Subject: New 1/6 scale desert truck

Hello,

We want to add a 1/6 scale, four-wheel-drive, electric radio-controlled desert truck to our range. Our buyers are hobby drivers aged 14 and up, who run on sand, gravel and damp grass and jump whatever they find. We plan 10,000 a year at a middle price.

It should keep the proportions of a full-size truck with a 3 m wheelbase and 0.9 m tyres, to within a tenth. A tube cage, working roof lights and a spare wheel behind the cab belong to the look. To fit our carton it may be up to 850 mm long, 460 mm wide and 320 mm high, and it may weigh up to 9.5 kg with batteries.

On the stand the wheels should reach at least 80 km/h. We want at least 45 mm of wheel travel in front and 80 mm behind, at least 40 mm of clearance under the chassis, and a U-turn within 3.5 m. A hard landing puts 150 N on one wheel.

It must take the units we already buy:
- Motor: 49 mm across, 78 mm long, 8 mm shaft with a flat, two M4 holes 30 mm apart, 1,200 rpm per volt, 1.3 N m at most.
- Controller: 70 x 65 x 45.5 mm, 288 g.
- Steering servo: 66 x 30 mm, 2.4 N m.
- Two soft-cased packs: 139 x 44 x 25 mm, 390 g and 11.1 V each, used in series.
- Wheels with 20 mm hexagon seats.

Drivers change packs in the field, so that must need no tools and no removal of body or wheels.

We are a model-vehicle factory. Our moulds for plastic parts can have three side slides at most, and assembly is by hand at benches, without welding.

Regards,
Product manager, model vehicles

# The design

**What the brief fixes**

One sixth of the full-size truck gives a 500 mm wheelbase and 150 mm tyres. I take 488 mm and 152 mm. The worst loads are 150 N upward on one wheel and 1.3 N m at the motor. Sand and damp call for sealed bearings and closed axles.

**1. Gearing for 80 km/h**

Two packs give 22.2 V, so the motor turns at 26,600 rpm unloaded. On 152 mm tyres, 80 km/h allows a reduction of 9.5:1 at most. I choose 8:1, which gives 26,600 / 8 x 0.478 m x 60 = 95 km/h.

One bevel stage of 8:1 on a 12-tooth pinion would need 96 teeth. At module 1.25 that is a 120 mm ring gear, which leaves 16 mm to the ground before any housing. So there are two stages: 19:48 spur teeth of module 1.5 in the middle, and 12:38 bevel teeth in each axle. The spur gear is 75 mm across its tips, and with its axis 40 mm above the chassis plate it clears the plate by 2.5 mm.

Three differentials share one case design. The ring or spur gear is screwed on as the lid, so each needs no separate cover. They are sealed, and thick silicone oil limits their slip.

**2. A rear axle that lets the packs out**

- Packs end to end would be 278 mm long. From a rear door they would reach into the steering.
- Side by side on edge they take 50 x 139 mm. They lie on the left, balancing the motor on the right, and slide out to the rear.

That settles the rear suspension. Wishbones would hinge at a fixed height across the packs' path. A rigid axle moves as a whole: with the tail pressed down it rises 44 mm, and the packs' tops at 95 mm pass under its truss at 76 + 44 - 21 = 99 mm.

Two trailing arms carry the axle and two converging upper links hold it sideways. The shocks stand 82 mm along the 183 mm arms, so 45 mm of stroke gives 45 x 183 / 82 = 100 mm at the wheel. The price is more unsprung mass.

A telescopic driveshaft follows the axle: two steel yokes in an aluminium sleeve with a hexagon bore, and a universal joint at each end.

**3. Front wheels that steer and stay upright**

A rigid front axle would move under a chassis-mounted servo and steer on every bump. Double wishbones avoid that. The upper and lower arms are equal and parallel, and the half shafts have the same 111 mm length and pivot lines. The wheels therefore stay upright and the shafts need not telescope. With the shock 80 mm out and leaning 28 degrees, 31 mm of stroke gives about 52 mm of wheel travel.

The servo drives a bellcrank through a link. A sprung V cam on it should yield at about 2.4 N m (to be tested). With the 28 mm crank and 16 mm servo arm, the servo's gears then see 1.4 N m. A stop on the chassis limits the lock.

**4. A flat metal floor**

The chassis is a 4 mm plate of aluminium 6061-T6. A flat floor in glass-filled nylon (about 6 GPa when moist, against 69) would have to be 9 mm thick for the same stiffness, too thick to mould soundly. Side walls would stiffen it, but the trailing arms and driveshaft need notches there. The plate's underside is 46 mm above the ground.

**5. Arms that take a landing**

The arms, links' ends and shock ends are unfilled nylon, which gives under a knock and lets 10 mm pivot balls snap in. With 150 N on one rear wheel, the nearer trailing arm takes 150 x 283 / 238 = 178 N. Levered over the shock, that puts 178 x 101 / 82 = 220 N on the arm's front ball. The weakest section lies 10 mm behind that ball, where the arm is 5.7 mm high: 2,200 N mm over about 45 mm³ gives 49 MPa. Moist nylon yields at about that stress, so the landing must be tested. Before release the pocket that starts there, and the one that ends 10 mm from the rear ball with 178 x 10 / 45 = 40 MPa, must first be shortened; the model still has both at their old length. The eye's solid neck, 9 mm behind the front ball, has 15.2 x 5² / 6 = 63 mm³ and still sees 220 x 9 / 63 = 31 MPa, and thick nylon may sink. Cage, housings and battery box are stiffer, in nylon with 30% glass.

**6. Body and spare within the carton**

The skins are 1 mm polycarbonate in four formed shells, held by 18 buttons, which keeps mass down. The spare lies flat. Upright on the 160 mm deck its 152 mm tyre would reach 312 mm, only 8 mm under the height limit.

**How it is made**

- **Hood, cab, fenders:** vacuum formed and routed. The sides lean in 2.5 degrees to leave the tool.
- **Cage, housings, arms, boxes, wheels:** injection moulded, with draft, even walls and screw holes cored by three slides at most.
- **Tyres:** compression moulded round a core, then glued to the rims. Two 2.5 mm vents in each rim let them breathe.
- **Chassis:** blanked, countersunk and anodised.
- **Motor mount:** die-cast aluminium, with its foot milled.
- **Gears:** pressed, sintered and hardened, so their shapes have few levels and no undercuts.
- **Cups and drive shafts:** mostly turned from 42CrMo4 bar and hardened. The front half shafts and centre dogbone are forged first.
- **Shock bodies, wheel hexes:** turned aluminium, anodised.
- **Bought:** the customer's units except wheels, 16 rubber-sealed bearings in two sizes, screws, pins, O-rings, battery sockets.

**Order of assembly**

1. Screw the steering, front gearbox and bumper to the chassis, then hang the front arms, spindles and shocks.
2. Fit the centre differential, battery box, packs and door.
3. Fit the front half of the driveshaft, then receiver, motor, gear cover, controller tray and controller.
4. Build the rear axle, slide its yoke into the sleeve, and hang it on arms and links.
5. Add the tail frames with the spare's deck, then the roof frame and cage sides.
6. Fit fenders, cab and hood, then wheels and spare.

**Check against the brief**

| Target | Verdict |
|---|---|
| Proportions | met: 488 mm wheelbase, 152 mm tyres |
| 850 x 460 x 320 mm | met: 760 x 418 x 278 mm |
| 9.5 kg | met: 8.2 kg |
| 80 km/h unloaded | met: 95 km/h |
| Travel 45 and 80 mm | met: 52 and 100 mm |
| Clearance 40 mm under the chassis | 46 mm as drawn; to be tested with the truck's weight on its springs |
| U-turn in 3.5 m | about 2.9 m, from an estimated 21 degrees at the outer wheel; to be tested |
| 150 N landing | not met as drawn: about 49 MPa in the trailing arm, near the yield of moist nylon; to be tested with the pockets shortened; front arms still to be worked out |
| Customer's units | met at the sizes listed, on 20 mm wheel hexes, with packs no thicker than stated and soft-cased |
| Pack change without tools | met: hand latch and plugs, body and wheels stay on |
| Three slides, no welding | met: three on the battery box; nothing is welded |
| Middle price | not costed; parts, moulds and labour must be priced for 10,000 a year |
| 1.3 N m at the motor | not shown: bevel teeth to be worked out at 1.3 x 48 / 19 = 3.3 N m |
| Cage, spare, working roof lights | drawn, but the lights' LEDs and circuit must still be added |
| Sand and damp | bearings and axles closed, spur mesh not yet; ask the buyer if controller and servo stand damp |

**Weak spots still open**

- The trailing arms hang to 34 mm above the ground, just ahead of the rear tyres. If the 40 mm covers them too, their bellies must rise 6 mm.
- The motor pinion runs open, so grit can reach the spur mesh; the gear cover must enclose it.
- There are no anti-roll bars, and the hood's arches limit front travel.
- In a hard landing on one rear wheel, its tyre may rub the fender; the fender's top must be raised.
- With the axle fully leaned, the trailing arms clear the chassis by only about 0.5 mm beside their pivots; the plate's notches must grow.
- If the tail isn't pressed down, the packs come free only about 3 mm short of the axle and must be taken out downward.
- There is no fuse. The controller cuts off on overload, heat and low voltage, but nothing protects the packs' leads from a short circuit. A shorted pack can burn, so the plugs are pulled after a run, as is usual in such trucks. The risk in use remains: ask the buyer about a fuse on each pack.

design.py (build123d, millimetres) builds the pieces and their assembly, and ends with product, the parts list, where each made piece names the folder of its shop programs. Its other words: bodies: what moves as one, the first standing still; joins: how the copies of a body hold; joints: a tree, each at 0 in the pose drawn; stops: copies that meet at the end of a range; loops: pins that close a linkage; couples: gears, screws, belts and cables; rolls: how it runs on the floor; springs: their two ends; cables: drawn only; order: each copy with the way it comes from, and how far; show: about six seconds of the product at work; along: threaded on before the wire is fixed; yearly: how many are made in a year; spec: the ratings, loads, sizes and flows of such a product. Part 1 of 5:

FILE: design.py
"""1/6 scale four-wheel-drive electric desert truck. x runs rearward from the front axle; the left side is -y."""
from functools import cache
from itertools import accumulate
from math import acos, asin, atan2, cos, degrees, hypot, pi, radians, sin, sqrt, tan

from build123d import *


SIDES = (-1, 1)  # left, right
X, Y, Z = Vector(1, 0, 0), Vector(0, 1, 0), Vector(0, 0, 1)
WALL, DRAFT = 2.5, 0.6  # mouldings
SLOPE = tan(radians(DRAFT))

# Wheels
WHEELBASE, FRONT_Y, REAR_Y = 488, 171, 164
TYRE_R, TREAD, TREAD_BLOCKS, CARCASS = 76, 2.5, 40, 2.2
RIM_R, RIM_HALF, RING_R, SPOKES, RING_BOLTS = 35, 26, 39, 15, 20
BEAD, BEAD_RIB, BEAD_SLOPE = 4, 2.5, 0.3  # each bead lies in a channel between a flange and a rib
HUB_R, HUB_SEAT, HUB_FACE = 15.5, 13, 17
VENT_D = 2.5  # two holes in the rim let the glued tyre breathe
HEX_AF, HEX_FOOT, HEX_PIN, HEX_END, HEX_THREAD = 20, 3.5, 9, 24, 12  # 20 mm wheel hex; heights from the tyre's middle
AXLE_D, AXLE_END, SHOULDER, HEX_BORE, HEX_HOLE, AXLE_BAR = 8, 19, 10.4, 8.1, 3.1, 10
SMALL_BEARING, LARGE_BEARING, BEARING_W = (8, 10.6, 16), (10, 12.9, 19), 5  # 688-2RS and 6800-2RS, rubber-sealed: bore, inner ring, outside
END_PLAY = 0.1  # behind bearings in mouldings

# Drive
FLOOR, PLATE, SUNK_D, DRIVE_Z = 50, 4, 4.5, 90
SPUR_M, MOTOR_TEETH, SPUR_TEETH, SPUR_W, SPUR_RIM, SET_SCREW, PINION_HUB = 1.5, 19, 48, 10, 59, 14.5, 18
BEVEL_M, PINION_TEETH, RING_TEETH, BEVEL_FACE = 1.25, 12, 38, 7
DIFF_M, SPIDER_TEETH, SIDE_TEETH, DIFF_FACE = 1.35, 8, 12, 3.4
SHIFT, BACKLASH = 0.35, 0.14  # in modules
DIFF_D, DIFF_FLAT, DIFF_IN, DIFF_OUT, DIFF_SEAT, DIFF_END = 32, 15.6, 10.6, 13.6, 14.1, 19.1
SPIDER_BORE, SPIDER_BACK, SIDE_BACK, CROSS_D, CROSS_L, STEM_D, STEM_END, STEM_PIN, PIN_SLOT = 3.1, 9.7, 8.7, 3, 26, 6, 5, 9, (10.4, 2.1)
SHIM, NOTCH_DEEP, GASKET, GASKET_HOLE, STEM_GLAND, GROOVE_W = 0.5, 1.55, 0.5, 21.2, 8.4, 2  # DIN 988 shims; glands for 1.5 mm O-rings
LID_HOLE, LID_SINK, LID_SCREWS = 2.7, 5.2, [(a * 9.6, b * 9.6) for a in SIDES for b in SIDES]
CUP_D, CUP_BORE, CUP_MOUTH, CUP_SLOT, CUP_FLOOR, SLOT_SHORT = 16, 11.2, 5.5, 3.2, 6.7, 0.5
STUB_MOUTH, STUB_SINK, BARREL_D, BARREL_L, JOINT_BEND = 4, 1.5, 6, 9, 38  # universal joints
BONE_BALL, BONE_END, BONE_D, DRIVESHAFT_D, BONE_PIN, NECK_R, DRIVE_PIN_HOLE = 11, 5.2, 5, 7, 3, 4, 2.1
YOKE_AF, YOKE_NECK, YOKE_HEX, YOKE_PIN, YOKE_L, SLEEVE_D, SLEEVE_AF, SLEEVE_ENDS = 12, 9, 15, 30, 56, 18, 12.3, (16, 24)  # from the centres of the joints
YOKE_CORNERS, YOKE_CHAMFER = 1.2 * YOKE_AF, 1.7
OUTPUT_CUP, PINION_CUP, PINION_SEATS, SHAFT_FLAT = 28, 61, (26, 39), 3.2
PINION_TOE, PINION_KEY, KEY_D, KEY_FLATS, KEY_L = 17.5, 21, 7, 5, 4.7  # a bevel pinion sits on two flats, behind a screw
CENTRE, MOTOR_BACK = Vector(200, 0, DRIVE_Z), 19.5
CASE_R, CASE_BOSS, BOSS_H, CASE_FLANGE, AXLE_TUBE, AXLE_EARS = 26.2, 8, 6, 4, 12, (100, 140)
CASE_SCREWS = [(x, b * 13.5) for x in (-33, 36) for b in SIDES]
AXLE_SCREWS = CASE_SCREWS + [(a * 15, b * y) for b in SIDES for a in SIDES for y in AXLE_EARS]
GEARBOX_FEET = [(a * 22, b * 9) for a in SIDES for b in SIDES]
MOTOR_D, MOTOR_L, MOTOR_SHAFT, MOTOR_PITCH, MOTOR_ANGLE = 49, 78, 8, 30, 15  # 8 mm shaft with flat, M4 at 30
COVER_ARCHES, COVER_WALL, COVER_OPEN, COVER_FEET = [(173.5, 226.5, 20), (200.5, 216.5, 40.5)], 2, 31, [(183, -24), (183, 24), (220, -24)]  # from, to, radius
MOUNT_T, MOUNT_HALF, MOUNT_TOP, MOUNT_RIM, MOTOR_HOLE, MOUNT_FEET, BLOCK_FOOT = 4, 27, 29, 1, 4.5, [(x, y) for x in (9, 21) for y in (-15, 15)], 13

# Suspension and steering
BALL_D, BALL_NECK, BALL_BORE, BALL_HALF, EYE_D, EYE_T, SNAP_LIP, LOAD_LIP, BOSS = 10, 6.4, 4.1, 6, 16, 5, 1.55, 2.2, 9.5
KINGPIN_Y, CASTER, ARM_RISE, LUG_X, LUG_T, KNUCKLE, PIN_D, ARM_DEPTH, ARM_RIB = 138, 8, 24, 16, 5, 6.4, 4, 14, 4
SHOCK_L, SHOCK_IN, SHOCK_OUT, SHOCK_X, SHOCK_ON_ARM, SHOCK_LEAN, REAR_LEAN, WASHER_D, WASHER_T = 122, 16, 15, -32, 80, 28, 2, 12, 1
REAR_BODY, REAR_IN, REAR_OUT, REAR_FREE, REAR_ON_ARM, REAR_DROP = 7, 20, 25, 109, 82, 6  # the rear shocks are longer, and give 100 mm of travel
SHOCK_D, SHOCK_BORE, SHOCK_THREAD, NOSE_THREAD, SHOCK_ROD, BUMP_D, BUMP_H = 18, 12, 16, 12, 4, 11, 7
SHOCK_TOP, SHOCK_SHOULDER, COLLAR_END, SHOCK_FLOOR, SHOCK_NOSE, SHOCK_END, SEAL_FLOOR, SEAL_END = -15, -24, -42, -61, -63, -70, -73.5, -76
SPRING_D, SPRING_FREE, SPRING_TOP, SPRING_LOW, COLLAR_T = 25, 88, -32, -103, 5
FRONT_SPRING, REAR_SPRING = (1.8, 6), (2, 9)  # wire, active coils
PISTON_T, PISTON_STUD, ROD_THREAD, CAP_FLOOR, ROD_HOLE, GUIDE_L, CAP_GROOVE, ROD_GLAND = 3, 7.5, 9, -11.5, 4.3, 5, 14.2, 6.4
CAP_BORE, CAP_LEAD, CAP_LEAD_ANGLE = SHOCK_THREAD + 0.1, 0.8, 20
LINK_Z, CRANK_X, CRANK_Y, CRANK_ARM, HORN_ARM, LEVER_W, STEER, STOP_D, STOP_ON_ARM = 69, 83, 28, 28, 16, 13, 23, 9, 18
POST_D, POST_H, SAVER_H, POST_HEAD, POST_KEY, POST_THREAD = 8, 22, 53, 3.5, 4, 8
CAM_D, CAM_Z, CAM_ANGLE, SAVER_TUBE, SAVER_BORE, SAVER_SEATS = 20, 58, 35, 12, 11.9, (70, 95)
SAVER_SPRING_D, SAVER_WIRE, SAVER_COILS, SAVER_FREE = 19, 2.5, 4, 34
TIE_IN, TIE_OUT = Vector(43, 19, LINK_Z), Vector(28, -7, -17)  # the outer one from the kingpin, before that leans back
SERVO_X, SERVO_Y, SERVO_Z, SERVO_EARS, SERVO_PITCH = 141, 40, 90.5, (-21, 54), 17.8  # 66 x 30 servo, 15-tooth spline
TRAIL_Y, TRAIL_HALF = 119, 9.7
TRAIL_WAIST, WAIST_HALF, TRAIL_WALL = (126, 146), 5, 3.2  # from, to: the waist clears the hanging tyre when the axle leans
ROD_END, ROD_END_D, ROD_GRIP, LINK_THREAD, TIE_D, UPPER_D = 24, 8, 10, 14, 4, 5  # M4 at both ends of a link
TRAIL_FRONT, TRAIL_REAR = Vector(290, TRAIL_Y, FLOOR + BALL_HALF), Vector(WHEELBASE - 15, TRAIL_Y, 52)
UPPER_FRONT, UPPER_REAR, LINK_BOSS = Vector(311, 76, 130), Vector(WHEELBASE, 24, 114), 4

# Battery box and electrics
PACK, BAY_X, BAY_Y, BAY_W, BAY_TOP, BRIDGE_X, BRIDGE_Y, BACK = (139, 25, 44), 167, -70.5, 62, 101, 300, 96.6, 322
FOAM_T, FOAM_OUTLINE = 12, [(-PACK[1], 0), (PACK[1], 0), (PACK[1], PACK[2]), (-PACK[1], PACK[2])]
PAD_T, PAD_OUTLINE = 5, [(0, -15), (90, -15), (90, 15), (0, 15)]
LINER_T, LINER_OUTLINE = 1, [(x, BAY_Y + s * PACK[1]) for x, s in ((BAY_X + 3, -1), (BACK - 1, -1), (BACK - 1, 1), (BAY_X + 3, 1))]
BAY_RIM, BAY_FIELD, TUNNEL_Y, STEP_X, STEP_Y = 116, [(177, -87), (246, -87), (272, -68), (228, -49), (177, -49)], 17, 277, (-72, -20)
HUMP_Y, HUMP_H = 13, 3  # in the bridge, over the driveshaft
FOOT_D, FOOT_H, GUSSET_T, GUSSET_H, BRIDGE_FEET = 8.5, 13, 2, 17, [(296, 60), (326, 60)]  # the bridge's feet are webbed to its walls
BOX_FEET = [(180, -102.5), (290, -102.5), (270, -37)] + BRIDGE_FEET
DOOR_PIN, DOOR_EDGE, DOOR_TOP, DOOR_T, DOOR_RIB, DOOR_OPEN = Vector(326, -33, 76), -100, 89, 3, 5, 92
LATCH_Z, LATCH_Y, LATCH_T, LATCH_TRAVEL, LATCH_SEATS, LATCH_TAIL, LATCH_TIP, LATCH_RAMP = 78, -86.5, 5, 5.5, (-27.5, -13.5), -32, 18, (3.2, 4.3)
LATCH_LUG, LATCH_GROOVE, LATCH_SPRING_D, LATCH_WIRE, LATCH_COILS, LATCH_FREE = DOOR_T + 0.3, 3, 2.8, 0.3, 14, 18.5
TRAY_Z, TRAY_TOP, TRAY_LUG, TRAY_POSTS, TRAY_LEGS, TRAY_REST = 136, 148, 4, [(211, s * 12.5) for s in SIDES], [(311, -38), (311, 21)], (284, -36)
ESC, ESC_CASE, FAN, ESC_EAR, ESC_AT, ESC_EARS = (70, 65, 45.5), 46, 11, 4, Vector(267, 0, TRAY_TOP), [Vector(s * 27, s * -37) for s in SIDES]
RECEIVER, RECEIVER_AT, RADIO_BOX, RADIO_TOP, RADIO_FEET = (45, 28, 15), Vector(242, 112, FLOOR), (208, 268, 94, 130), 76, [(204.5, 124), (271.5, 100)]
PLUG, PLUG_X, PLUG_Y, PLUG_SEAT, PLUG_EAR, PLUG_FLANGE, SWITCH, SWITCH_Y, TIE_X = (10, 20, 39), (330.5, 343.5), -37, 159, 15, 3, (16, 24, 9), 42, 188

# Cage
TUBE, BRACE, NODE, NODE_HALF = 6.4, 5.8, 8, 4  # tubes of 7 would sink
CAGE_Y, BELT_Z, ROOF_Z, FRAME_Y, CAGE_FEET = 138, 180, 246, 100, (126, 312)
DASH_X, BROW_X, NAPE_X, DECK_Z, KNEE_X, TAIL_X, MOUNT_X, UNDER_Z = 114, 205, 317, 160, 497, 636, 607, 129
BRACE_X, FRAME_FOOT, HOOP_Z, HOOP_FOOT, SHOCK_BRACE, AERIAL_Y, AERIAL_TOP = (364, 469), Vector(311, FRAME_Y, 113), (178, 222), 60.5, 17, 8, 278
DOOR_BAR, STAY_X, PILLAR_X, CROSS_X, CELL, CELL_STUB, FANS_Y = 175, 155, 168, 426, (513.5, 626, -50, 50), 25, 52
SPARE = Vector(568, 0, 194.5)
BUMPER_Z, BUMPER_X, BUMPER_END, TOWER_T, TOWER_BOLT = 133, -112, (-104, 118), 4.5, 8
LIGHT_X, LIGHT_L, LIGHT_H, LIGHT_SCREW, LEDS, LED_PITCH, LIGHT_PAD, PAD_Y, BOARD = 168, 204, 13, 94, 20, 9, -81, 1.5, (198, 9, 1.6)

# Panels
SKIN, LEAN = 1, 2.5  # the sides lean in to leave the forming tool
RAKE = tan(radians(LEAN))
SILL_Z, COWL_X, COWL_Z, HOOD_FALL, HOOD_FOOT = 54, 104, 196, 0.05, 77
DOOR_Y, WAIST_Z, CREASE_Z, ROOF_Y, ROOF_TOP, DOOR_END, TAB_X = 148, 178, 96, 116, 264.5, 329, 291
RIBS, RIB_PITCH, RIB_X, DECK_TOP, TAIL_Y, TAIL_FOOT = 5, 45, (220, 318), 217, 185.5, 116
HOOD_BUTTONS, ROOF_BUTTONS = [(-15, 50), (68, 72.5)], [(BROW_X, 82), (NAPE_X, 75.5)]
DOOR_BUTTONS, DECK_BUTTON_Y, BUTTON_D, BUTTON_FLOOR, BUTTON_HOLE = [(126, 139), (312, 139), (287, 82.5)], 116, 14, 1.5, 4
PLATE_Y, PLATE_HOLE, PLATE_SCREWS, PLATE_CREASES, PLATE_STEP, PLATE_BEND = 109, 3.4, [(393, 204), (379, 197)], (208, 220), 2, 10
PLATE_OUTLINE = [(352, 245, 3), (429, 243, 3), (416, 192, 3), (364, 188, 3)]
# Trim lines: plan (x, y), side (x, z) and front (y, z); a third number rounds the corner
FRONT_ARCH = [(-82, 40), (-80, 135, 30), (-52, 168, 50), (-10, 186, 80), (52, 183, 30), (70, 155, 40), (73, 40)]
VALANCE = [(-215, 40), (-215, 123), (-100, 110, 300), (100, 110, 300), (215, 123), (215, 40)]
BUMPER_SLOT = [(a * 124, BUMPER_Z + b * 4.5, 4) for a, b in ((-1, -1), (1, -1), (1, 1), (-1, 1))]
WINDSCREEN = [(0, 199, 100), (128, 206, 4), (107, 252.5, 4), (-107, 252.5, 4), (-128, 206, 4)]
SIDE_WINDOW = [(128, 185, 3.5), (274, 185, 3.5), (269, 251, 3.5), (195, 254, 14)]
QUARTER_PANE = [(250, 186), (331, 186, 14), (314, 250, 12), (250, 250.5)]
PANE_SEAM = [(297, 188.5), (300, 188.5), (291, 244), (288, 244)]
CAB_CORNER = [(DOOR_END, 40), (DOOR_END, WAIST_Z, 3.2), (400, WAIST_Z + 41), (400, 40)]
CAB_BACK = [(-137, 40), (-137, 180, 20), (-110, 255, 6), (110, 255, 6), (137, 180, 20), (137, 40)]
REAR_ARCH = [(280, 0), (280, SILL_Z + 1), (DOOR_END, SILL_Z + 1), (357, 83, 20), (374, 86), (386, 120, 70), (432, 156, 110), (490, 168.5, 160), (544, 162.5, 24), (558, 134, 40), (558, 106), (589, 104), (608, TAIL_FOOT, 4), (617.5, TAIL_FOOT, 3.2), (617.5, 0)]
FENDER_TAB = [(280, 160), (DOOR_END + 0.5, 160, 3.2), (DOOR_END + 0.5, 200), (280, 200)]
FENDER_EDGE = [(280, 80), (280, 139), (338, 139, 4), (348, 122.5, 20), (415, 123.5, 6), (448, 105, 10), (612, 105), (630, 123), (640, 123), (640, 80)]
FENDER_BACK = [(80, 0), (215, 0), (215, TAIL_FOOT), (120, TAIL_FOOT), (120, 213, 3.2), (80, 213)]

# Worked out from the sizes above
ARM_L = hypot(KINGPIN_Y - OUTPUT_CUP, DRIVE_Z - TYRE_R)
ARM_DROP = atan2(DRIVE_Z - TYRE_R, KINGPIN_Y - OUTPUT_CUP)
CASTER_X, SERVO_SWING = ARM_RISE * tan(radians(CASTER)), degrees(asin(CRANK_ARM / HORN_ARM * sin(radians(STEER))))
DOGBONE_L = CENTRE.X - OUTPUT_CUP - PINION_CUP
AXLE = Vector(WHEELBASE, 0, TYRE_R)
DRIVESHAFT = CENTRE + X * OUTPUT_CUP, AXLE - X * PINION_CUP
SHAFT_WAY, SLEEVE_L = (DRIVESHAFT[1] - DRIVESHAFT[0]).normalized(), round((DRIVESHAFT[1] - DRIVESHAFT[0]).length) - sum(SLEEVE_ENDS)
TO_MOTOR = Vector(0, cos(radians(MOTOR_ANGLE)), sin(radians(MOTOR_ANGLE)))
MOTOR = CENTRE + X * MOTOR_BACK + TO_MOTOR * (SPUR_M * (MOTOR_TEETH + SPUR_TEETH) / 2)
SHOCK_LOW = Vector(SHOCK_X, OUTPUT_CUP + SHOCK_ON_ARM * cos(ARM_DROP), DRIVE_Z - ARM_RISE - SHOCK_ON_ARM * sin(ARM_DROP))
SHOCK_HIGH = SHOCK_LOW + Vector(0, -sin(radians(SHOCK_LEAN)), cos(radians(SHOCK_LEAN))) * SHOCK_L
TRAIL_L, TRAIL_WAY = (TRAIL_REAR - TRAIL_FRONT).length, (TRAIL_REAR - TRAIL_FRONT).normalized()
REAR_EXTRA = REAR_BODY + REAR_IN - SHOCK_IN
REAR_LOW = TRAIL_FRONT + TRAIL_WAY * REAR_ON_ARM - TRAIL_WAY.cross(Y) * REAR_DROP  # under the arm's axis, so the spring keeps the arm upright
REAR_HIGH = REAR_LOW + Vector(-sin(radians(REAR_LEAN)), 0, cos(radians(REAR_LEAN))) * (SHOCK_L + REAR_EXTRA)
EYE_TOP, GLAND_FLOOR = SEAL_END - SHOCK_IN - BUMP_H, SEAL_FLOOR + GUIDE_L + 2 * GROOVE_W
PIN_GROOVE = 3.2, -2 * (LUG_X + KNUCKLE) - 1, -2 * (LUG_X + KNUCKLE) - 0.3  # for the E clip: diameter, from, to
KINGPIN, KINGPIN_UP = Vector(0, KINGPIN_Y, TYRE_R), Vector(CASTER_X, 0, ARM_RISE)
TIE_END = KINGPIN + TIE_OUT.rotate(Axis.Y, CASTER)
TIE_L, UPPER_L = [(b - a).length - 2 * (ROD_END - ROD_GRIP) for a, b in ((TIE_IN, TIE_END), (UPPER_FRONT, UPPER_REAR))]
TOWER_X = -LUG_X + SLOPE * (BUMPER_Z - 4 - DRIVE_Z)
DOOR_OUT = Vector(0, 1, RAKE).normalized()
HOOD_UP = Vector(-HOOD_FALL, 0, 1).normalized()


def side(point, s):
    return Vector(point.X, s * point.Y, point.Z)


def door_point(x, z, y=DOOR_Y):
    return Vector(x, y + (WAIST_Z - z) * RAKE, z)


def hood_point(x, y):
    return Vector(x, y, COWL_Z - (COWL_X - x) * HOOD_FALL)


def rail_z(x):
    return ROOF_Z + (DECK_Z - ROOF_Z) * min((x - NAPE_X) / (KNEE_X - NAPE_X), 1)


def cage_point(x, z):
    return Vector(x, CAGE_Y + (FRAME_Y + 2 * NODE_HALF - CAGE_Y) * max(z - BELT_Z, 0) / (ROOF_Z - BELT_Z), z)


def at(point, z_dir, x_dir=None):
    return (Plane(point, x_dir, z_dir) if x_dir else Plane(point, z_dir=z_dir)).location


# ---- Features

def rod(a, b, d, d_end=None):
    way = Vector(b) - Vector(a)
    plane = Plane(Vector(a), z_dir=way)
    return Solid.make_cone(d / 2, d_end / 2, way.length, plane) if d_end else Solid.make_cylinder(d / 2, way.length, plane)


def boss(foot, way, d, length):
    """Drafted round boss, d across at its tip."""
    return rod(foot, Vector(foot) + way * length, d + 2 * SLOPE * length, d)


def pilot(mouth, way, screw, depth, draft=DRAFT, enters=None):
    """Cored hole for a thread-forming screw; it has its true size halfway along what the screw enters."""
    slope = tan(radians(draft))
    across = 0.8 * screw + slope * (enters or depth)
    return rod(mouth, Vector(mouth) + way * depth, across, across - 2 * slope * depth)


def outline(points):
    """Closed outline through (u, v) points; a third number rounds that corner."""
    corners, arcs, ends = [Vector(p[:2]) for p in points], [], []
    for k, (p, here) in enumerate(zip(points, corners)):
        a, b = (corners[k - 1] - here).normalized(), (corners[(k + 1) % len(points)] - here).normalized()
        back = p[2] / tan(radians(a.get_angle(b)) / 2) if len(p) > 2 else 0
        ends.append((here + a * back, here + b * back))
        arcs.append([Edge.make_tangent_arc(ends[k][0], -a, ends[k][1])] if back else [])
    face = Face(Wire([e for k, arc in enumerate(arcs) for e in (Edge.make_line(ends[k - 1][1], ends[k][0]), *arc)]))
    return face if face.normal_at().Z > 0 else -face


def mirrored(half):
    return half + [(-p[0], *p[1:]) for p in half[::-1] if p[0]]


def prism(points, plane, start, end):
    return Solid.extrude(plane.offset(start) * outline(points), plane.z_dir * (end - start))


def turned(points):
    return Solid.revolve(Plane.XZ * outline(points), 360, Axis.Z)


def block(x0, x1, y0, y1, z0, z1, r=0.5):
    """Drafted block, largest at z0."""
    rings = [Pos(0, 0, z) * outline([(x0 + e, y0 + e, r), (x1 - e, y0 + e, r), (x1 - e, y1 - e, r), (x0 + e, y1 - e, r)]) for z, e in ((z0, 0), (z1, SLOPE * abs(z1 - z0)))]
    return Solid.make_loft([f.outer_wire() for f in rings], ruled=True)


def drafted(points, z0, z1, w=0, slope=SLOPE):
    """Prism on a counter-clockwise outline that is moved in by w at z0, and further by the draft at z1."""
    corners = [Vector(p) for p in points]
    inward = [Z.cross(b - a).normalized() for a, b in zip(corners, corners[1:] + corners[:1])]
    mitres = [(a + b) / (1 + a.dot(b)) for a, b in zip(inward[-1:] + inward, inward)]
    return Solid.make_loft([Wire.make_polygon([p + m * (w + slope * abs(z - z0)) + Z * z for p, m in zip(corners, mitres)]) for z in (z0, z1)], ruled=True)


def tubes(points, d=TUBE):
    return [rod(a, b, d) for a, b in zip(points, points[1:])] + [Pos(p) * Solid.make_sphere(d / 2 + 0.05) for p in points[1:-1]]


def eye(x, y):
    return rod((x, y, -EYE_T / 2), (x, y, EYE_T / 2), EYE_D)


def socket(x, y, up=0):
    """Seat that a pivot ball snaps into. With a higher lip on one side, up, the ball goes in from the other and can't be pulled through."""
    r = BALL_D / 2 + 0.05
    mouths = [rod((0, 0, s * z), (0, 0, s * (z + 1.2)), d, d + 2.4) for s in SIDES for z in [LOAD_LIP if s == up else SNAP_LIP] for d in [2 * sqrt(r * r - z * z)]]
    return Pos(x, y) * Solid.make_sphere(r).fuse(*mouths)

def lever(a, b, width, z0, z1, draft=0):
    """Flat bar with round ends between two points of the plan."""
    with BuildPart() as bar:
        with BuildSketch(Plane.XY.offset(z0)):
            SlotCenterPoint((Vector(a) + Vector(b)) / 2, b, width)
        extrude(amount=z1 - z0, taper=draft)
    return bar.part


def tooth_gap(module, teeth, shift=0):
    """Gap of an involute wheel, with a round root. It is centred on +x, with the pitch point at the origin."""
    r, pressure = module * teeth / 2, radians(20)
    base, root, tip = r * cos(pressure), r + (shift - 1.25) * module, r + (shift + 1.15) * module
    start = max(base, root + 0.4 * module)

    def flank(q):
        roll = acos(base / q)
        half = (pi / 2 - 2 * shift * tan(pressure) + BACKLASH) / teeth - tan(pressure) + pressure + tan(roll) - roll
        return q * cos(half) - r, q * sin(half)

    with BuildSketch() as gap:
        with BuildLine():
            FilletPolyline((root - r, 0), (root - r, flank(start)[1] - 0.2 * (start - root)), flank(start), radius=0.3 * module)
            ThreePointArc(flank(start), flank((start + tip) / 2), flank(tip))
            Line(flank(tip), (tip - r + module, 0))
            mirror(about=Plane.XZ)
        make_face()
    return gap.face()


def spur(teeth, z0, z1):
    gap = tooth_gap(SPUR_M, teeth)
    with BuildPart() as gear:
        with BuildSketch(Plane.XY.offset(z0)):
            Circle(SPUR_M * (teeth + 2) / 2)
            with PolarLocations(SPUR_M * teeth / 2, teeth):
                add(gap, mode=Mode.SUBTRACT)
        extrude(amount=z1 - z0)
    return gear.part


def bevel(module, teeth, mate, face, back, phase=0):
    """Straight bevel gear with its apex at the origin and its back at z = back."""
    cone, shift = atan2(teeth, mate), SHIFT if teeth < mate else -SHIFT
    pitch, out = Vector(teeth, 0, mate) * (module / 2), Vector(cos(cone), 0, -sin(cone))
    tip, root, toe = pitch + out * ((1 + shift) * module), pitch + out * ((shift - 1.5) * module), 1 - face / pitch.length
    blank = turned([(0, root.Z * toe), (root.X * toe, root.Z * toe), (tip.X * toe, tip.Z * toe), (tip.X, tip.Z), (tip.X, back), (0, back)])
    gap = Solid.make_loft([at(pitch * f, pitch, out) * tooth_gap(module * f, teeth / cos(cone), shift).outer_wire() for f in (0.5, 1.5)], ruled=True)
    return blank.cut(*[Rot(0, 0, 360 * (k + phase) / teeth) * gap for k in range(teeth)])


# ---- Wheels

def tyre_section(w):
    crown, bead = TYRE_R - TREAD - w, RIM_HALF - BEAD * w / CARCASS
    half = [(RIM_R + 0.05, bead), *[(RING_R, bead)] * (w > 0), (RING_R + 1 + w / 2, RIM_HALF - w), (RING_R + 2.5 + w / 2, 29.3 - w, 2), (56, 30.5 - w, 60), (crown, 28.5 - w, 9 - w)]
    return half + [(p[0], -p[1], *p[2:]) for p in half[::-1]]


def make_tyre():
    pitch, crown = 360 / TREAD_BLOCKS, TYRE_R - TREAD
    shoulder = Solid.revolve(Plane.XZ * outline([(crown - 1, 16), (TYRE_R, 16), (TYRE_R - 0.8, 29.6, 8), (66, 30.1), (66, 28), (crown - 1, 27.5, 6)]), 0.76 * pitch, Axis.Z)
    lug = prism([(-5.2, -4), (1.8, -4), (4.2, 0), (5.2, 4), (-1.8, 4), (-4.2, 0)], Plane.YZ, crown - 1, TYRE_R + 1) & rod((0, 0, -9), (0, 0, 9), 2 * TYRE_R)
    blocks = [shoulder, Rot(180, 0, 0) * shoulder] + [Pos(0, 0, 10 * k) * Rot(0, 0, k * pitch / 2) * lug for k in (-1, 0, 1)]
    with BuildPart() as tyre:
        add(turned(tyre_section(0)))
        with Locations(*[(0, 0, s * 29.7) for s in SIDES]):
            Torus(59, 1)  # sidewall ribs
            Torus(63, 0.8)
        add(turned(tyre_section(CARCASS)), mode=Mode.SUBTRACT)
        with PolarLocations(0, TREAD_BLOCKS, pitch / 10):
            add(blocks)
    return tyre.part


def make_tyre_foam():
    with BuildPart() as foam:
        add(turned([(RIM_R + 0.3, -19, 2), (48, -24.5, 10), (70.5, -23.5, 7), (70.5, 23.5, 7), (48, 24.5, 10), (RIM_R + 0.3, 19, 2)]))
    return foam.part


def make_wheel():
    rib = RIM_HALF - BEAD - 0.05
    channel = [(RIM_R, rib - 2), (RIM_R + BEAD_RIB, rib - 2 + BEAD_SLOPE), (RIM_R + BEAD_RIB, rib - BEAD_SLOPE), (RIM_R, rib), (RIM_R, RIM_HALF), (RING_R, RIM_HALF + BEAD_SLOPE), (RING_R, 28.5)]
    with BuildPart() as wheel:
        add(turned([*[(r, -z) for r, z in channel[::-1]], *channel, (33, 28.5), (32, 20), (32, 15), (32.45, -28.5)]))
        Cylinder(VENT_D / 2, 2 * RING_R, rotation=(0, 90, 0), mode=Mode.SUBTRACT)
        add(turned([(0, 6), (14.3, 6), (14.5, 11), (HUB_R, 11), (HUB_R - 0.2, HUB_FACE), (0, HUB_FACE)]))
        with PolarLocations(0, SPOKES):
            add(prism([(14, 10.5), (33, 15), (33, 20), (14, 15.5)], Plane.XZ, -2.2, 2.2))
        with Locations((0, 0, 28.9)), PolarLocations(36.2, RING_BOLTS):
            Cone(1.3, 1.1, 0.8)
        with BuildSketch(Plane.XY.offset(HUB_SEAT)):
            RegularPolygon(HEX_AF / 2 + 0.1, 6, major_radius=False)
        extrude(amount=-7, taper=-DRAFT, mode=Mode.SUBTRACT)
        Cylinder(HEX_THREAD / 2 + 0.15, 40, mode=Mode.SUBTRACT)
        with Locations((0, 0, HUB_FACE)), PolarLocations(12.5, 6):
            Cylinder(1.5, 3, mode=Mode.SUBTRACT)
    return wheel.part


def make_wheel_hex():
    with BuildPart() as hub:
        with BuildSketch(Plane.XY.offset(HEX_FOOT + 2)):
            RegularPolygon(HEX_AF / 2, 6, major_radius=False)
        extrude(amount=HUB_SEAT - HEX_FOOT - 2)
        add(turned([(0, HEX_FOOT), (SHOULDER / 2, HEX_FOOT), (SHOULDER / 2, HUB_SEAT), (HEX_THREAD / 2, HUB_SEAT), (HEX_THREAD / 2, HEX_END - 0.6), (HEX_THREAD / 2 - 0.6, HEX_END), (0, HEX_END)]))
        Cylinder(HEX_BORE / 2, 60, mode=Mode.SUBTRACT)
        add(rod((0, -12, HEX_PIN), (0, 12, HEX_PIN), HEX_HOLE), mode=Mode.SUBTRACT)
    return hub.part


# ---- Differentials and gears; each is sealed, and filled with thick silicone oil that limits its slip. The oil isn't drawn

def diff_hub(s, seat=LARGE_BEARING[0]):
    return turned([(0, s * DIFF_IN), (6.25, s * DIFF_IN), (6.25, s * DIFF_SEAT), (seat / 2, s * DIFF_SEAT), (seat / 2, s * DIFF_END), (0, s * DIFF_END)])


def lid_holes(drilled):
    sunk = turned([(0, 0), (LID_HOLE / 2, 0), (LID_HOLE / 2, DIFF_OUT - (LID_SINK - LID_HOLE) / 2), (LID_SINK / 2, DIFF_OUT), (0, DIFF_OUT)])
    return [rod((0, 0, 0), (0, 0, z), d) for z, d in ((DIFF_END, STEM_D + 0.1), (DIFF_IN + GROOVE_W, STEM_GLAND), (DIFF_IN, DIFF_D + 0.2))] + [Pos(p) * sunk for p in LID_SCREWS if drilled]


def make_diff_case():
    rim, pocket, seat = DIFF_IN - GASKET, SPIDER_BACK + SHIM + 0.2, CROSS_L / 2 + 0.3
    with BuildPart() as case:
        add([rod((0, 0, rim), (0, 0, -DIFF_OUT), DIFF_D, DIFF_D - 0.5), diff_hub(-1)])
        add(prism([(DIFF_FLAT, rim), (DIFF_FLAT - 0.25, -DIFF_OUT), (DIFF_D, -DIFF_OUT), (DIFF_D, rim)], Plane.YZ, -8, 8), mode=Mode.SUBTRACT)  # keeps the gate clear of the lid
        with PolarLocations(0, 2, angular_range=180):
            add(block(-pocket, pocket, -7.25, 7.25, rim, -DIFF_IN, 1), mode=Mode.SUBTRACT)
            add(block(-seat, seat, -1.65, 1.65, rim, -CROSS_D / 2 - 0.05), mode=Mode.SUBTRACT)  # seat of a spider shaft
        add(block(9, seat + 0.3, -1.2, 1.2, rim, -DIFF_IN), mode=Mode.SUBTRACT)  # the drive pin goes in here
        add([rod((0, 0, -DIFF_END), (0, 0, -DIFF_IN), STEM_D + 0.14, STEM_D + 0.3), rod((0, 0, -DIFF_IN - GROOVE_W), (0, 0, -DIFF_IN), STEM_GLAND)], mode=Mode.SUBTRACT)
        add([pilot((*p, rim), -Z, 2.5, 10) for p in LID_SCREWS], mode=Mode.SUBTRACT)
    return case.part


def make_diff_gasket():
    with BuildPart() as gasket:
        add(make_sleeve(GASKET_HOLE, DIFF_D, GASKET))
        with Locations(*LID_SCREWS):
            Hole(LID_HOLE / 2)
    return gasket.part


def make_spider_shaft():
    with BuildPart() as shaft:
        Cylinder(CROSS_D / 2, CROSS_L)
        with Locations((CROSS_D / 2, 0)):
            Box(2 * NOTCH_DEEP, 2 * CROSS_D, CUP_SLOT, mode=Mode.SUBTRACT)  # two cross in this notch
    return shaft.part


def make_ring_gear(drilled=True, seat=LARGE_BEARING[0]):
    with BuildPart() as gear:
        add([bevel(BEVEL_M, RING_TEETH, PINION_TEETH, BEVEL_FACE, DIFF_OUT), diff_hub(1, seat)])
        add(lid_holes(drilled), mode=Mode.SUBTRACT)
    return gear.part


def make_spur_gear(drilled=True, seat=LARGE_BEARING[0]):
    face = DIFF_OUT - SPUR_W
    with BuildPart() as gear:
        add([spur(SPUR_TEETH, face, DIFF_OUT), diff_hub(1, seat)])
        add(rod((0, 0, face), (0, 0, DIFF_IN - 1), SPUR_RIM), mode=Mode.SUBTRACT)
        add(lid_holes(drilled), mode=Mode.SUBTRACT)
    return gear.part


def make_motor_pinion(drilled=True):
    with BuildPart() as gear:
        add(spur(MOTOR_TEETH, 0, SPUR_W + 1))
        add(rod((0, 0, SPUR_W + 1), (0, 0, SPUR_W + 8), PINION_HUB))
        Hole((MOTOR_SHAFT + (0.03 if drilled else -0.2)) / 2)
        if drilled:
            add(rod((0, 0, SET_SCREW), (10, 0, SET_SCREW), 4), mode=Mode.SUBTRACT)
    return gear.part


def pinion_key(start, end, play=0):
    return rod((0, 0, start), (0, 0, end), KEY_D + play) & prism(mirrored([((KEY_FLATS + play) / 2, y) for y in (-KEY_D, KEY_D)]), Plane.XY, start, end)


def make_bevel_pinion():
    back = PINION_SEATS[0]
    with BuildPart() as gear:
        add([bevel(BEVEL_M, PINION_TEETH, RING_TEETH, BEVEL_FACE, back - 0.5, phase=0.5), rod((0, 0, back - 0.5), (0, 0, back), SHOULDER)])
        add(pinion_key(PINION_KEY, back, 0.06), mode=Mode.SUBTRACT)
        with Locations(at((0, 0, PINION_TOE - 0.2), -Z)):
            CounterSinkHole(1.6, 3.56, counter_sink_angle=90)
    return gear.part


def make_side_gear():
    with BuildPart() as gear:
        add([bevel(DIFF_M, SIDE_TEETH, SPIDER_TEETH, DIFF_FACE, SIDE_BACK, phase=0.5), rod((0, 0, SIDE_BACK), (0, 0, DIFF_IN - SHIM - 0.1), 14.2, 13.8)])
        Hole(STEM_D / 2 + 0.05)
        with Locations((0, 0, STEM_PIN + 1)):
            Box(*PIN_SLOT, 4.1, mode=Mode.SUBTRACT)  # takes the drive pin
    return gear.part


def make_spider_gear():
    with BuildPart() as gear:
        add(bevel(DIFF_M, SPIDER_TEETH, SIDE_TEETH, DIFF_FACE, SPIDER_BACK))
        Cylinder(SPIDER_BORE / 2, 20, mode=Mode.SUBTRACT)
    return gear.part


# ---- Shafts; a cup has the centre of its dogbone's ball at the origin

def cup_shaft(base, shaft, pinned=False):
    """Slotted for a dogbone's pin, or countersunk and drilled for the pin of a universal joint."""
    mouth = STUB_MOUTH if pinned else CUP_MOUTH
    with BuildPart() as cup:
        add(turned([(0, mouth), (CUP_D / 2, mouth), (CUP_D / 2, -base), *shaft, (0, shaft[-1][1])]))
        add(rod((0, 0, -CUP_FLOOR), (0, 0, mouth), CUP_BORE), mode=Mode.SUBTRACT)
        if pinned:
            add([rod((0, 0, mouth - STUB_SINK), (0, 0, mouth), CUP_BORE, CUP_BORE + 2 * STUB_SINK), rod((0, -CUP_D, 0), (0, CUP_D, 0), BONE_PIN + 0.1)], mode=Mode.SUBTRACT)
        else:
            with Locations((0, 0, mouth)):
                Box(CUP_D + 2, CUP_SLOT, 2 * (mouth + CUP_FLOOR - SLOT_SHORT), mode=Mode.SUBTRACT)
    return cup.part


def tip(d, z):
    return [(d / 2, z + 0.4), (d / 2 - 0.4, z)]


def make_output_cup(pinned=False):
    base = OUTPUT_CUP - DIFF_END - 0.2
    with BuildPart() as cup:
        add(cup_shaft(base, [(STEM_D / 2, -base), *tip(STEM_D, STEM_END - OUTPUT_CUP)], pinned))
        add(rod((-4, 0, STEM_PIN - OUTPUT_CUP), (4, 0, STEM_PIN - OUTPUT_CUP), DRIVE_PIN_HOLE), mode=Mode.SUBTRACT)
    return cup.part


def make_stub_axle():
    wheel = KINGPIN_Y - FRONT_Y
    with BuildPart() as stub:
        add(cup_shaft(9, [(SHOULDER / 2, -9), (SHOULDER / 2, -10), (AXLE_D / 2, -10), *tip(AXLE_D, wheel - AXLE_END)], pinned=True))
        add(rod((0, -5, wheel - HEX_PIN), (0, 5, wheel - HEX_PIN), HEX_HOLE), mode=Mode.SUBTRACT)
    return stub.part


def make_pinion_shaft(pinned=False, stock=0, keyed=True):
    near, far = PINION_SEATS[1] + BEARING_W + END_PLAY - PINION_CUP, PINION_SEATS[0] - PINION_CUP
    end, r = far - KEY_L, (AXLE_D + stock) / 2
    with BuildPart() as shaft:
        add(cup_shaft(10, [(SHOULDER / 2, -10), (SHOULDER / 2, near), (r, near), (r, far), (KEY_D / 2, far), *tip(KEY_D, end)], pinned))
        if keyed:
            with Locations(*[(s * (KEY_FLATS + KEY_D) / 2, 0, far - KEY_L) for s in SIDES]):
                Box(KEY_D, 2 * KEY_D, 2 * KEY_L, mode=Mode.SUBTRACT)
            add([rod((0, 0, end), (0, 0, end + depth), d) for d, depth in ((3, 7.5), (2.5, 9))], mode=Mode.SUBTRACT)  # M3
    return shaft.part


def make_axle_shaft():  # cup, dogbone and stub in one
    seat, end = REAR_Y + HEX_FOOT - BEARING_W - END_PLAY, REAR_Y + AXLE_END
    with BuildPart() as shaft:
        add(turned([(0, STEM_END), *tip(STEM_D, STEM_END)[::-1], (STEM_D / 2, DIFF_END + 0.2), (AXLE_BAR / 2, DIFF_END + 0.2), (AXLE_BAR / 2, seat), (AXLE_D / 2, seat), (AXLE_D / 2, end - 0.4), (AXLE_D / 2 - 0.4, end), (0, end)]))
        add([rod((-4, 0, STEM_PIN), (4, 0, STEM_PIN), DRIVE_PIN_HOLE), rod((0, -5, REAR_Y + HEX_PIN), (0, 5, REAR_Y + HEX_PIN), HEX_HOLE)], mode=Mode.SUBTRACT)
    return shaft.part


def bone_blank(length, d, stock=0):
    with BuildPart() as bone:
        with BuildSketch(Plane.XZ) as half:
            with Locations((0, 0), (0, length)):
                Circle(BONE_BALL / 2 + stock)
            with Locations((0, length / 2)):
                Rectangle(d, length)
                fillet([v for v in half.vertices() if abs(abs(v.X) - d / 2) < 0.01], NECK_R)
                if not stock:
                    Rectangle(2 * BONE_BALL, length + 2 * BONE_END, mode=Mode.INTERSECT)
            split(bisect_by=Plane.YZ)
        revolve(axis=Axis.Z)
    return bone.part


def make_dogbone():
    with BuildPart() as bone:
        add(bone_blank(DOGBONE_L, BONE_D))
        add([rod((-BONE_BALL, 0, z), (BONE_BALL, 0, z), BONE_PIN) for z in (0, DOGBONE_L)], mode=Mode.SUBTRACT)  # the pins' grooves grip here
    return bone.part


def fork_floor(centre=0):
    """The ridge over which the joint's pin swings, as points (y, z)."""
    ridge = centre - CUP_SLOT / 2 / cos(radians(JOINT_BEND))
    return [(y, ridge - abs(y) * tan(radians(JOINT_BEND))) for y in (-CUP_D / 2, 0, CUP_D / 2)]


def fork(centre=0):
    """What is cut from a ball to take a barrel and its pin."""
    top = centre + BONE_BALL
    return [rod((-BONE_BALL, 0, centre), (BONE_BALL, 0, centre), BARREL_D + 0.1), prism([*fork_floor(centre), (CUP_D / 2, top), (-CUP_D / 2, top)], Plane.YZ, -CUP_SLOT / 2, CUP_SLOT / 2)]


def make_front_shaft():
    """A dogbone at the differential. At the wheel its ball is a fork round a barrel, which a pin holds captive in the stub axle."""
    with BuildPart() as shaft:
        add(bone_blank(ARM_L, BONE_D), rotation=(0, 0, 90))
        add([rod((-BONE_BALL, 0, 0), (BONE_BALL, 0, 0), BONE_PIN), *fork(ARM_L)], mode=Mode.SUBTRACT)  # parallel, so that the two joints' unevenness cancels
    return shaft.part


def make_shaft_yoke():
    """An end of the telescopic rear driveshaft. One is pinned in the sleeve; the other slides in it."""
    r, corner = DRIVESHAFT_D / 2, YOKE_CORNERS / 2
    with BuildPart() as yoke:
        with BuildSketch():
            RegularPolygon(YOKE_AF / 2, 6, major_radius=False, rotation=30)
        extrude(amount=-YOKE_L)
        add(turned([(0, 1 - YOKE_NECK), (r - (corner - r) / (YOKE_HEX - YOKE_NECK), 1 - YOKE_NECK), (corner, -YOKE_HEX), (corner, YOKE_CHAMFER - YOKE_L), (corner - YOKE_CHAMFER, -YOKE_L), (0, -YOKE_L)]), mode=Mode.INTERSECT)
        add(Pos(0, 0, -YOKE_PIN) * bone_blank(YOKE_PIN, DRIVESHAFT_D), rotation=(0, 0, 90))
        add([*fork(), rod((-YOKE_AF, 0, -YOKE_PIN), (YOKE_AF, 0, -YOKE_PIN), BONE_PIN)], mode=Mode.SUBTRACT)
    return yoke.part


def make_shaft_sleeve():
    hole = YOKE_PIN - SLEEVE_ENDS[0]
    with BuildPart() as sleeve:
        with BuildSketch():
            Circle(SLEEVE_D / 2)
            RegularPolygon(SLEEVE_AF / 2, 6, major_radius=False, rotation=30, mode=Mode.SUBTRACT)
        extrude(amount=SLEEVE_L)
        add(rod((-SLEEVE_D, 0, hole), (SLEEVE_D, 0, hole), BONE_PIN + 0.1), mode=Mode.SUBTRACT)
    return sleeve.part


def make_joint_barrel():
    with BuildPart() as barrel:
        Cylinder(BARREL_D / 2, BARREL_L)
        chamfer(barrel.edges().filter_by(GeomType.CIRCLE), 0.3)
        Cylinder(BONE_PIN / 2, 2 * BARREL_D, rotation=(0, 90, 0), mode=Mode.SUBTRACT)
    return barrel.part


# ---- Housings

def about_y(half):
    return Rot(-90, 0, 0) * turned(half + [(r, -y) for r, y in half[::-1]])


def gear_case(s, outside, inside, screws):
    """The upper (s = 1) or lower half round a differential on the y axis and its pinion on +x."""
    near, far = PINION_SEATS
    seat, lip = LARGE_BEARING[2] / 2, SMALL_BEARING[2] / 2
    with BuildPart() as case:
        add(about_y([(CASE_R + WALL, DIFF_OUT + 3.2), (AXLE_TUBE, DIFF_OUT + 4.2), *outside]))
        add(Rot(0, 90, 0) * turned([(0, 20), (13, 20), (13, 26), (lip + WALL, 33), (lip + WALL, far + BEARING_W - 0.3), (lip, far + BEARING_W), (0, far + BEARING_W)]))
        split(bisect_by=Plane.XY, keep=Keep.TOP if s > 0 else Keep.BOTTOM)
        add([boss((*p, 0), Z * s, CASE_BOSS, BOSS_H if s > 0 else 12) for p in screws])
        for xs, ys in [zip(*screws[k:k + 4]) for k in range(0, len(screws), 4)]:  # a flange joins each four ears to the shell
            add(block(min(xs) - 4.5, max(xs) + 4.5, min(ys) - 4.5, max(ys) + 4.5, 0, s * CASE_FLANGE, 4.4))
        holes = [rod((*p, 0), (*p, BOSS_H), 3.3, 3.45).fuse(rod((*p, BOSS_H), (*p, 20), 6.2, 6.6)) if s > 0 else pilot((*p, 0), -Z, 3, 10.5) for p in screws]
    room = about_y([(CASE_R, DIFF_OUT + 0.7), (seat, DIFF_OUT + 1.7), (seat, DIFF_END + END_PLAY), (seat - 1, DIFF_END + END_PLAY), *inside])
    bore = turned([(0, 15), (9.8, 15), (9.8, near - 0.3), (lip, near), (lip, near + BEARING_W), (lip - 1, near + BEARING_W), (lip - 1, far), (lip, far), (lip, 50), (0, 50)])
    return case.part, [room, Rot(0, 90, 0) * bore, *holes]


def gearbox_shell(s):
    return gear_case(s, [(11.5, DIFF_END + 1.9), (0, DIFF_END + 1.9)], [(8.5, DIFF_END + 3), (0, DIFF_END + 3)], CASE_SCREWS)


def make_gearbox(s):
    shell, room = gearbox_shell(s)
    with BuildPart() as box:
        add(shell)
        add([block(x, x + LUG_T, -OUTPUT_CUP - 5.5, OUTPUT_CUP + 5.5, 0, s * (ARM_RISE + 5.5), 1) for x in (-LUG_X, LUG_X - LUG_T)])
        if s > 0:
            add(block(-LUG_X, LUG_T - LUG_X, -14, 14, 0, BUMPER_Z + 7 - DRIVE_Z, 1))  # carries the shock tower
            add([block(1 - LUG_X, 2, *sorted((b * 11.5, b * 14.5)), 20, BUMPER_Z + 5 - DRIVE_Z) for b in SIDES])  # gussets, which also keep its nuts from turning
            add([rod((-20, b * TOWER_BOLT, BUMPER_Z - DRIVE_Z), (-5, b * TOWER_BOLT, BUMPER_Z - DRIVE_Z), 4.3) for b in SIDES], mode=Mode.SUBTRACT)
        else:
            add([rod((*p, -10), (*p, FLOOR - DRIVE_Z), 9, 8) for p in GEARBOX_FEET])
            add([pilot((*p, FLOOR - DRIVE_Z), Z, 4, 21.5) for p in GEARBOX_FEET], mode=Mode.SUBTRACT)
        add(room + [rod((-20, b * OUTPUT_CUP, s * ARM_RISE), (20, b * OUTPUT_CUP, s * ARM_RISE), PIN_D + 0.15) for b in SIDES], mode=Mode.SUBTRACT)
    return box.part


def axle_shell(s):
    end = REAR_Y + HEX_FOOT
    near, far = end - BEARING_W - 3 * END_PLAY, end + 3 * END_PLAY  # the wheel bearing floats; the differential locates the shaft
    return gear_case(s, [(AXLE_TUBE, end + 1.3), (7, end + 1.6), (0, end + 1.6)], [(8.5, DIFF_END + 2.4), (9.5, DIFF_END + 3), (9.5, end - 9), (7, end - 7), (7, near), (8, near), (8, far), (7, far), (7, end + 2), (0, end + 2)], AXLE_SCREWS)

def make_axle_housing(s):
    shell, room = axle_shell(s)
    ball = (UPPER_REAR if s > 0 else TRAIL_REAR) - AXLE
    x, seat = -ball.X, abs(ball.Z) - BALL_HALF
    saddle = [(-11, 0), (11, 0), (11, 12), (3, seat - 1), (-3, seat - 1), (-11, 12)] if s > 0 else [(-11, 0), (x, 0), (x, 1 - seat), (-3, -14.5), (-11, -8)]
    with BuildPart() as housing:
        add(shell)
        for b in SIDES:
            add(boss((x, b * ball.Y, 0), Z * s, BOSS - 0.5, seat))
            add(prism([(b * 14, 0), (b * 14, s * 27), (b * 100, s * 11), (b * 100, 0)], Plane.YZ, -2, 2) & block(-1.5, 1.5, -110, 110, 0, s * 30))  # truss
            add(prism(saddle, Plane.XZ, -130, 130) & block(-20, 20, b * ball.Y - 2, b * ball.Y + 2, 0, s * seat))  # braces the link's boss fore and aft
            if s > 0:
                add(rod((x, b * ball.Y, 0), (x, b * ball.Y, seat - 18), 5.5, 4.5), mode=Mode.SUBTRACT)  # cores the boss from inside
            else:
                web = [(AXLE_EARS[0], 0), (AXLE_EARS[0], -11), (ball.Y - 4, 1 - seat), (ball.Y + 4, 1 - seat), (AXLE_EARS[1], -11), (AXLE_EARS[1], 0)]
                add(prism([(b * y, z) for y, z in web], Plane.YZ, 0, 20) & block(x - 1.5, x + 1.5, -150, 150, 0, -seat))  # and across, to the ears
            add(pilot((x, b * ball.Y, s * seat), Z * -s, 4, 16, enters=8), mode=Mode.SUBTRACT)
        add(room, mode=Mode.SUBTRACT)
    return housing.part


def make_bearing_block():
    """z runs outward from the centre differential, y up. Its outer face closes the slot of the gear case."""
    down, face = FLOOR - DRIVE_Z, DIFF_END + 4.5
    with BuildPart() as stand:
        add(prism(mirrored([(BLOCK_FOOT + 1, down), (BLOCK_FOOT + 2, down + 12), (12.4, 0)]), Plane.XY, DIFF_END, face - 0.1))
        add(rod((0, 0, DIFF_SEAT + 1), (0, 0, face - 0.1), 25))
        add([rod((s * BLOCK_FOOT, down, DIFF_END), (s * BLOCK_FOOT, down + 13, DIFF_END), 9) for s in SIDES])
        add([rod((0, 0, 0), (0, 0, DIFF_END), LARGE_BEARING[2]), rod((0, 0, 0), (0, 0, face), CUP_D + 1)], mode=Mode.SUBTRACT)
        add([pilot((s * BLOCK_FOOT, down, DIFF_END), Y, 4, 10.8) for s in SIDES], mode=Mode.SUBTRACT)
    return stand.part


def mount_casting(stock=0):
    """z runs rearward from the motor's face, x toward +y, y up."""
    down = FLOOR - MOTOR.Z
    plate = outline(mirrored([(MOUNT_HALF, down - stock, 1.5), (MOUNT_HALF, MOUNT_TOP, 10)]))
    with BuildPart() as mount:
        with BuildSketch(Plane.XY.offset(-MOUNT_T - MOUNT_RIM)):
            add(plate)
        extrude(amount=MOUNT_RIM + MOUNT_T + 27, taper=1)
        with BuildSketch():
            add(outline(mirrored([(MOUNT_HALF - 3.8, down + 5.5, 2), (MOUNT_HALF - 3.8, 0)])))
        extrude(amount=27, taper=-1.5, mode=Mode.SUBTRACT)
        add(prism([(down + 8, 28), (down + 38, 0), (40, 0), (40, 28)], Plane.YZ, -40, 40), mode=Mode.SUBTRACT)  # leaves a foot and two gussets
        add(prism(mirrored([(MOUNT_HALF - 4, down + 5, 2), (MOUNT_HALF - 4, MOUNT_TOP - 4, 6)]), Plane.XY, -MOUNT_T - MOUNT_RIM, -MOUNT_T), mode=Mode.SUBTRACT)
        add(rod((0, 0, -MOUNT_T), (0, 0, 0), 14, 14.4), mode=Mode.SUBTRACT)
    return mount.part


def make_motor_mount():
    down = FLOOR - MOTOR.Z
    with BuildPart() as mount:
        add(mount_casting(1))
        split(bisect_by=Plane.XZ.offset(-down), keep=Keep.BOTTOM)
        with Locations(*[at((s * MOTOR_PITCH / 2, 0, -MOUNT_T), -Z) for s in SIDES]):
            CounterSinkHole(MOTOR_HOLE / 2, MOTOR_HOLE, MOUNT_T, counter_sink_angle=90)
        add([rod((y, down, x), (y, down + 7, x), 4) for x, y in MOUNT_FEET], mode=Mode.SUBTRACT)
    return mount.part


def cover_body(w):
    def arch(x0, x1, r):
        section = mirrored([(r + SLOPE * (DRIVE_Z - FLOOR), FLOOR), (r - SLOPE * r, DRIVE_Z + r, r - 1)])
        return prism(section, Plane.YZ, x0, x1) & block(x0, x1, -50, 50, FLOOR, TRAY_Z)

    return Part() + [arch(x0 + w, x1 - w, r - w) for x0, x1, r in COVER_ARCHES]


def cover_openings():
    """For the two drive cups, the motor's pinion and its mount, and where the battery box closes the left side."""
    slot = prism(mirrored([(CUP_D / 2 + 2, FLOOR), (CUP_D / 2 + 1, DRIVE_Z + CUP_D / 2 + 1, CUP_D / 2)]), Plane.YZ, 170, 230)
    box = block(190, 230, -60, BAY_Y + BAY_W / 2 + 0.3 + SLOPE * 60, FLOOR + 60, FLOOR)
    return [slot, box, block(190, 230, COVER_OPEN, 60, TRAY_Z, FLOOR), block(MOTOR.X - MOUNT_T - MOUNT_RIM - 1, 230, MOTOR.Y - MOUNT_HALF - 0.95, 60, TRAY_Z, FLOOR)]


def make_gear_cover():
    """Arches over the centre differential and its spur gear; its posts carry the controller's tray."""
    with BuildPart() as cover:
        add(cover_body(0))
        add([boss((*p, FLOOR), Z, 9, 13) for p in COVER_FEET] + [boss((*p, DRIVE_Z + 30), Z, 9, TRAY_Z - DRIVE_Z - 30) for p in TRAY_POSTS])
        add([prism([(y, DRIVE_Z + 25), (2.3 * y, DRIVE_Z + 25), (1.3 * y, TRAY_Z - 1), (y, TRAY_Z - 1)], Plane.YZ, x - 2, x + 2) & block(x - 1, x + 1, -40, 40, DRIVE_Z + 25, TRAY_Z) for x, y in TRAY_POSTS])
        add([cover_body(COVER_WALL), *cover_openings()], mode=Mode.SUBTRACT)
        add([pilot((*p, FLOOR), Z, 4, 11) for p in COVER_FEET] + [pilot((*p, TRAY_Z), -Z, 3, 12, enters=8) for p in TRAY_POSTS], mode=Mode.SUBTRACT)
    return cover.part


CHASSIS_OUTLINE = [(-32, 20, 6), (10, 31, 20), (52, 43, 20), (112, 146, 10), (322, 146, 5), (322, 131, 3), (297, 131, 4), (297, 107, 3), (334, 99, 6), (334, TUNNEL_Y, 4), (BRIDGE_X, TUNNEL_Y, 8)]
CHASSIS_OUTLINE += [(x, -y, r) for x, y, r in CHASSIS_OUTLINE[::-1]]
BLOCK_FEET = [(CENTRE.X + a * DIFF_END, b * BLOCK_FOOT) for a in SIDES for b in SIDES]
SERVO_FEET = [(SERVO_X + s * SERVO_PITCH / 2, SERVO_Y + y) for y in SERVO_EARS for s in SIDES]
STOP_AT = Vector(CRANK_X, CRANK_Y) + Vector(-STOP_ON_ARM, -(LEVER_W + STOP_D) / 2).rotate(Axis.Z, STEER)
STOP_FEET = [(STOP_AT.X, s * STOP_AT.Y) for s in SIDES]
SIDE_FEET = [(x, s * CAGE_Y) for s in SIDES for x in CAGE_FEET]
PLASTIC_FEET = GEARBOX_FEET + BLOCK_FEET + SERVO_FEET + BOX_FEET + SIDE_FEET + COVER_FEET + STOP_FEET + RADIO_FEET
METAL_FEET = [(MOTOR.X + x, MOTOR.Y + y) for x, y in MOUNT_FEET] + [(CRANK_X, s * CRANK_Y) for s in SIDES]
SUNK_HOLES = PLASTIC_FEET + METAL_FEET + [(TRAIL_FRONT.X, s * TRAIL_Y) for s in SIDES]


def make_chassis():
    with BuildPart() as chassis:
        add(prism(CHASSIS_OUTLINE, Plane.XY, FLOOR - PLATE, FLOOR))
        with Locations(*[at((*p, FLOOR - PLATE), -Z) for p in SUNK_HOLES]):
            CounterSinkHole(SUNK_D / 2, SUNK_D, counter_sink_angle=90)
    return chassis.part


# ---- Suspension and steering; no anti-roll bars

def make_pivot_ball():
    with BuildPart() as ball:
        Sphere(BALL_D / 2)
        Cylinder(BALL_NECK / 2, 2 * BALL_HALF)
        Cylinder(BALL_BORE / 2, 2 * BALL_HALF, mode=Mode.SUBTRACT)
    return ball.part


def make_hinge_pin():
    r, (d, low, high) = PIN_D / 2, PIN_GROOVE
    with BuildPart() as pin:
        add(turned([(0, 1.5), (3.5, 1.5, 0.4), (3.5, 0, 0.3), (r, 0), (r, high), (d / 2, high), (d / 2, low), (r, low), *tip(PIN_D, low - 1.8), (0, low - 1.8)]))
    return pin.part
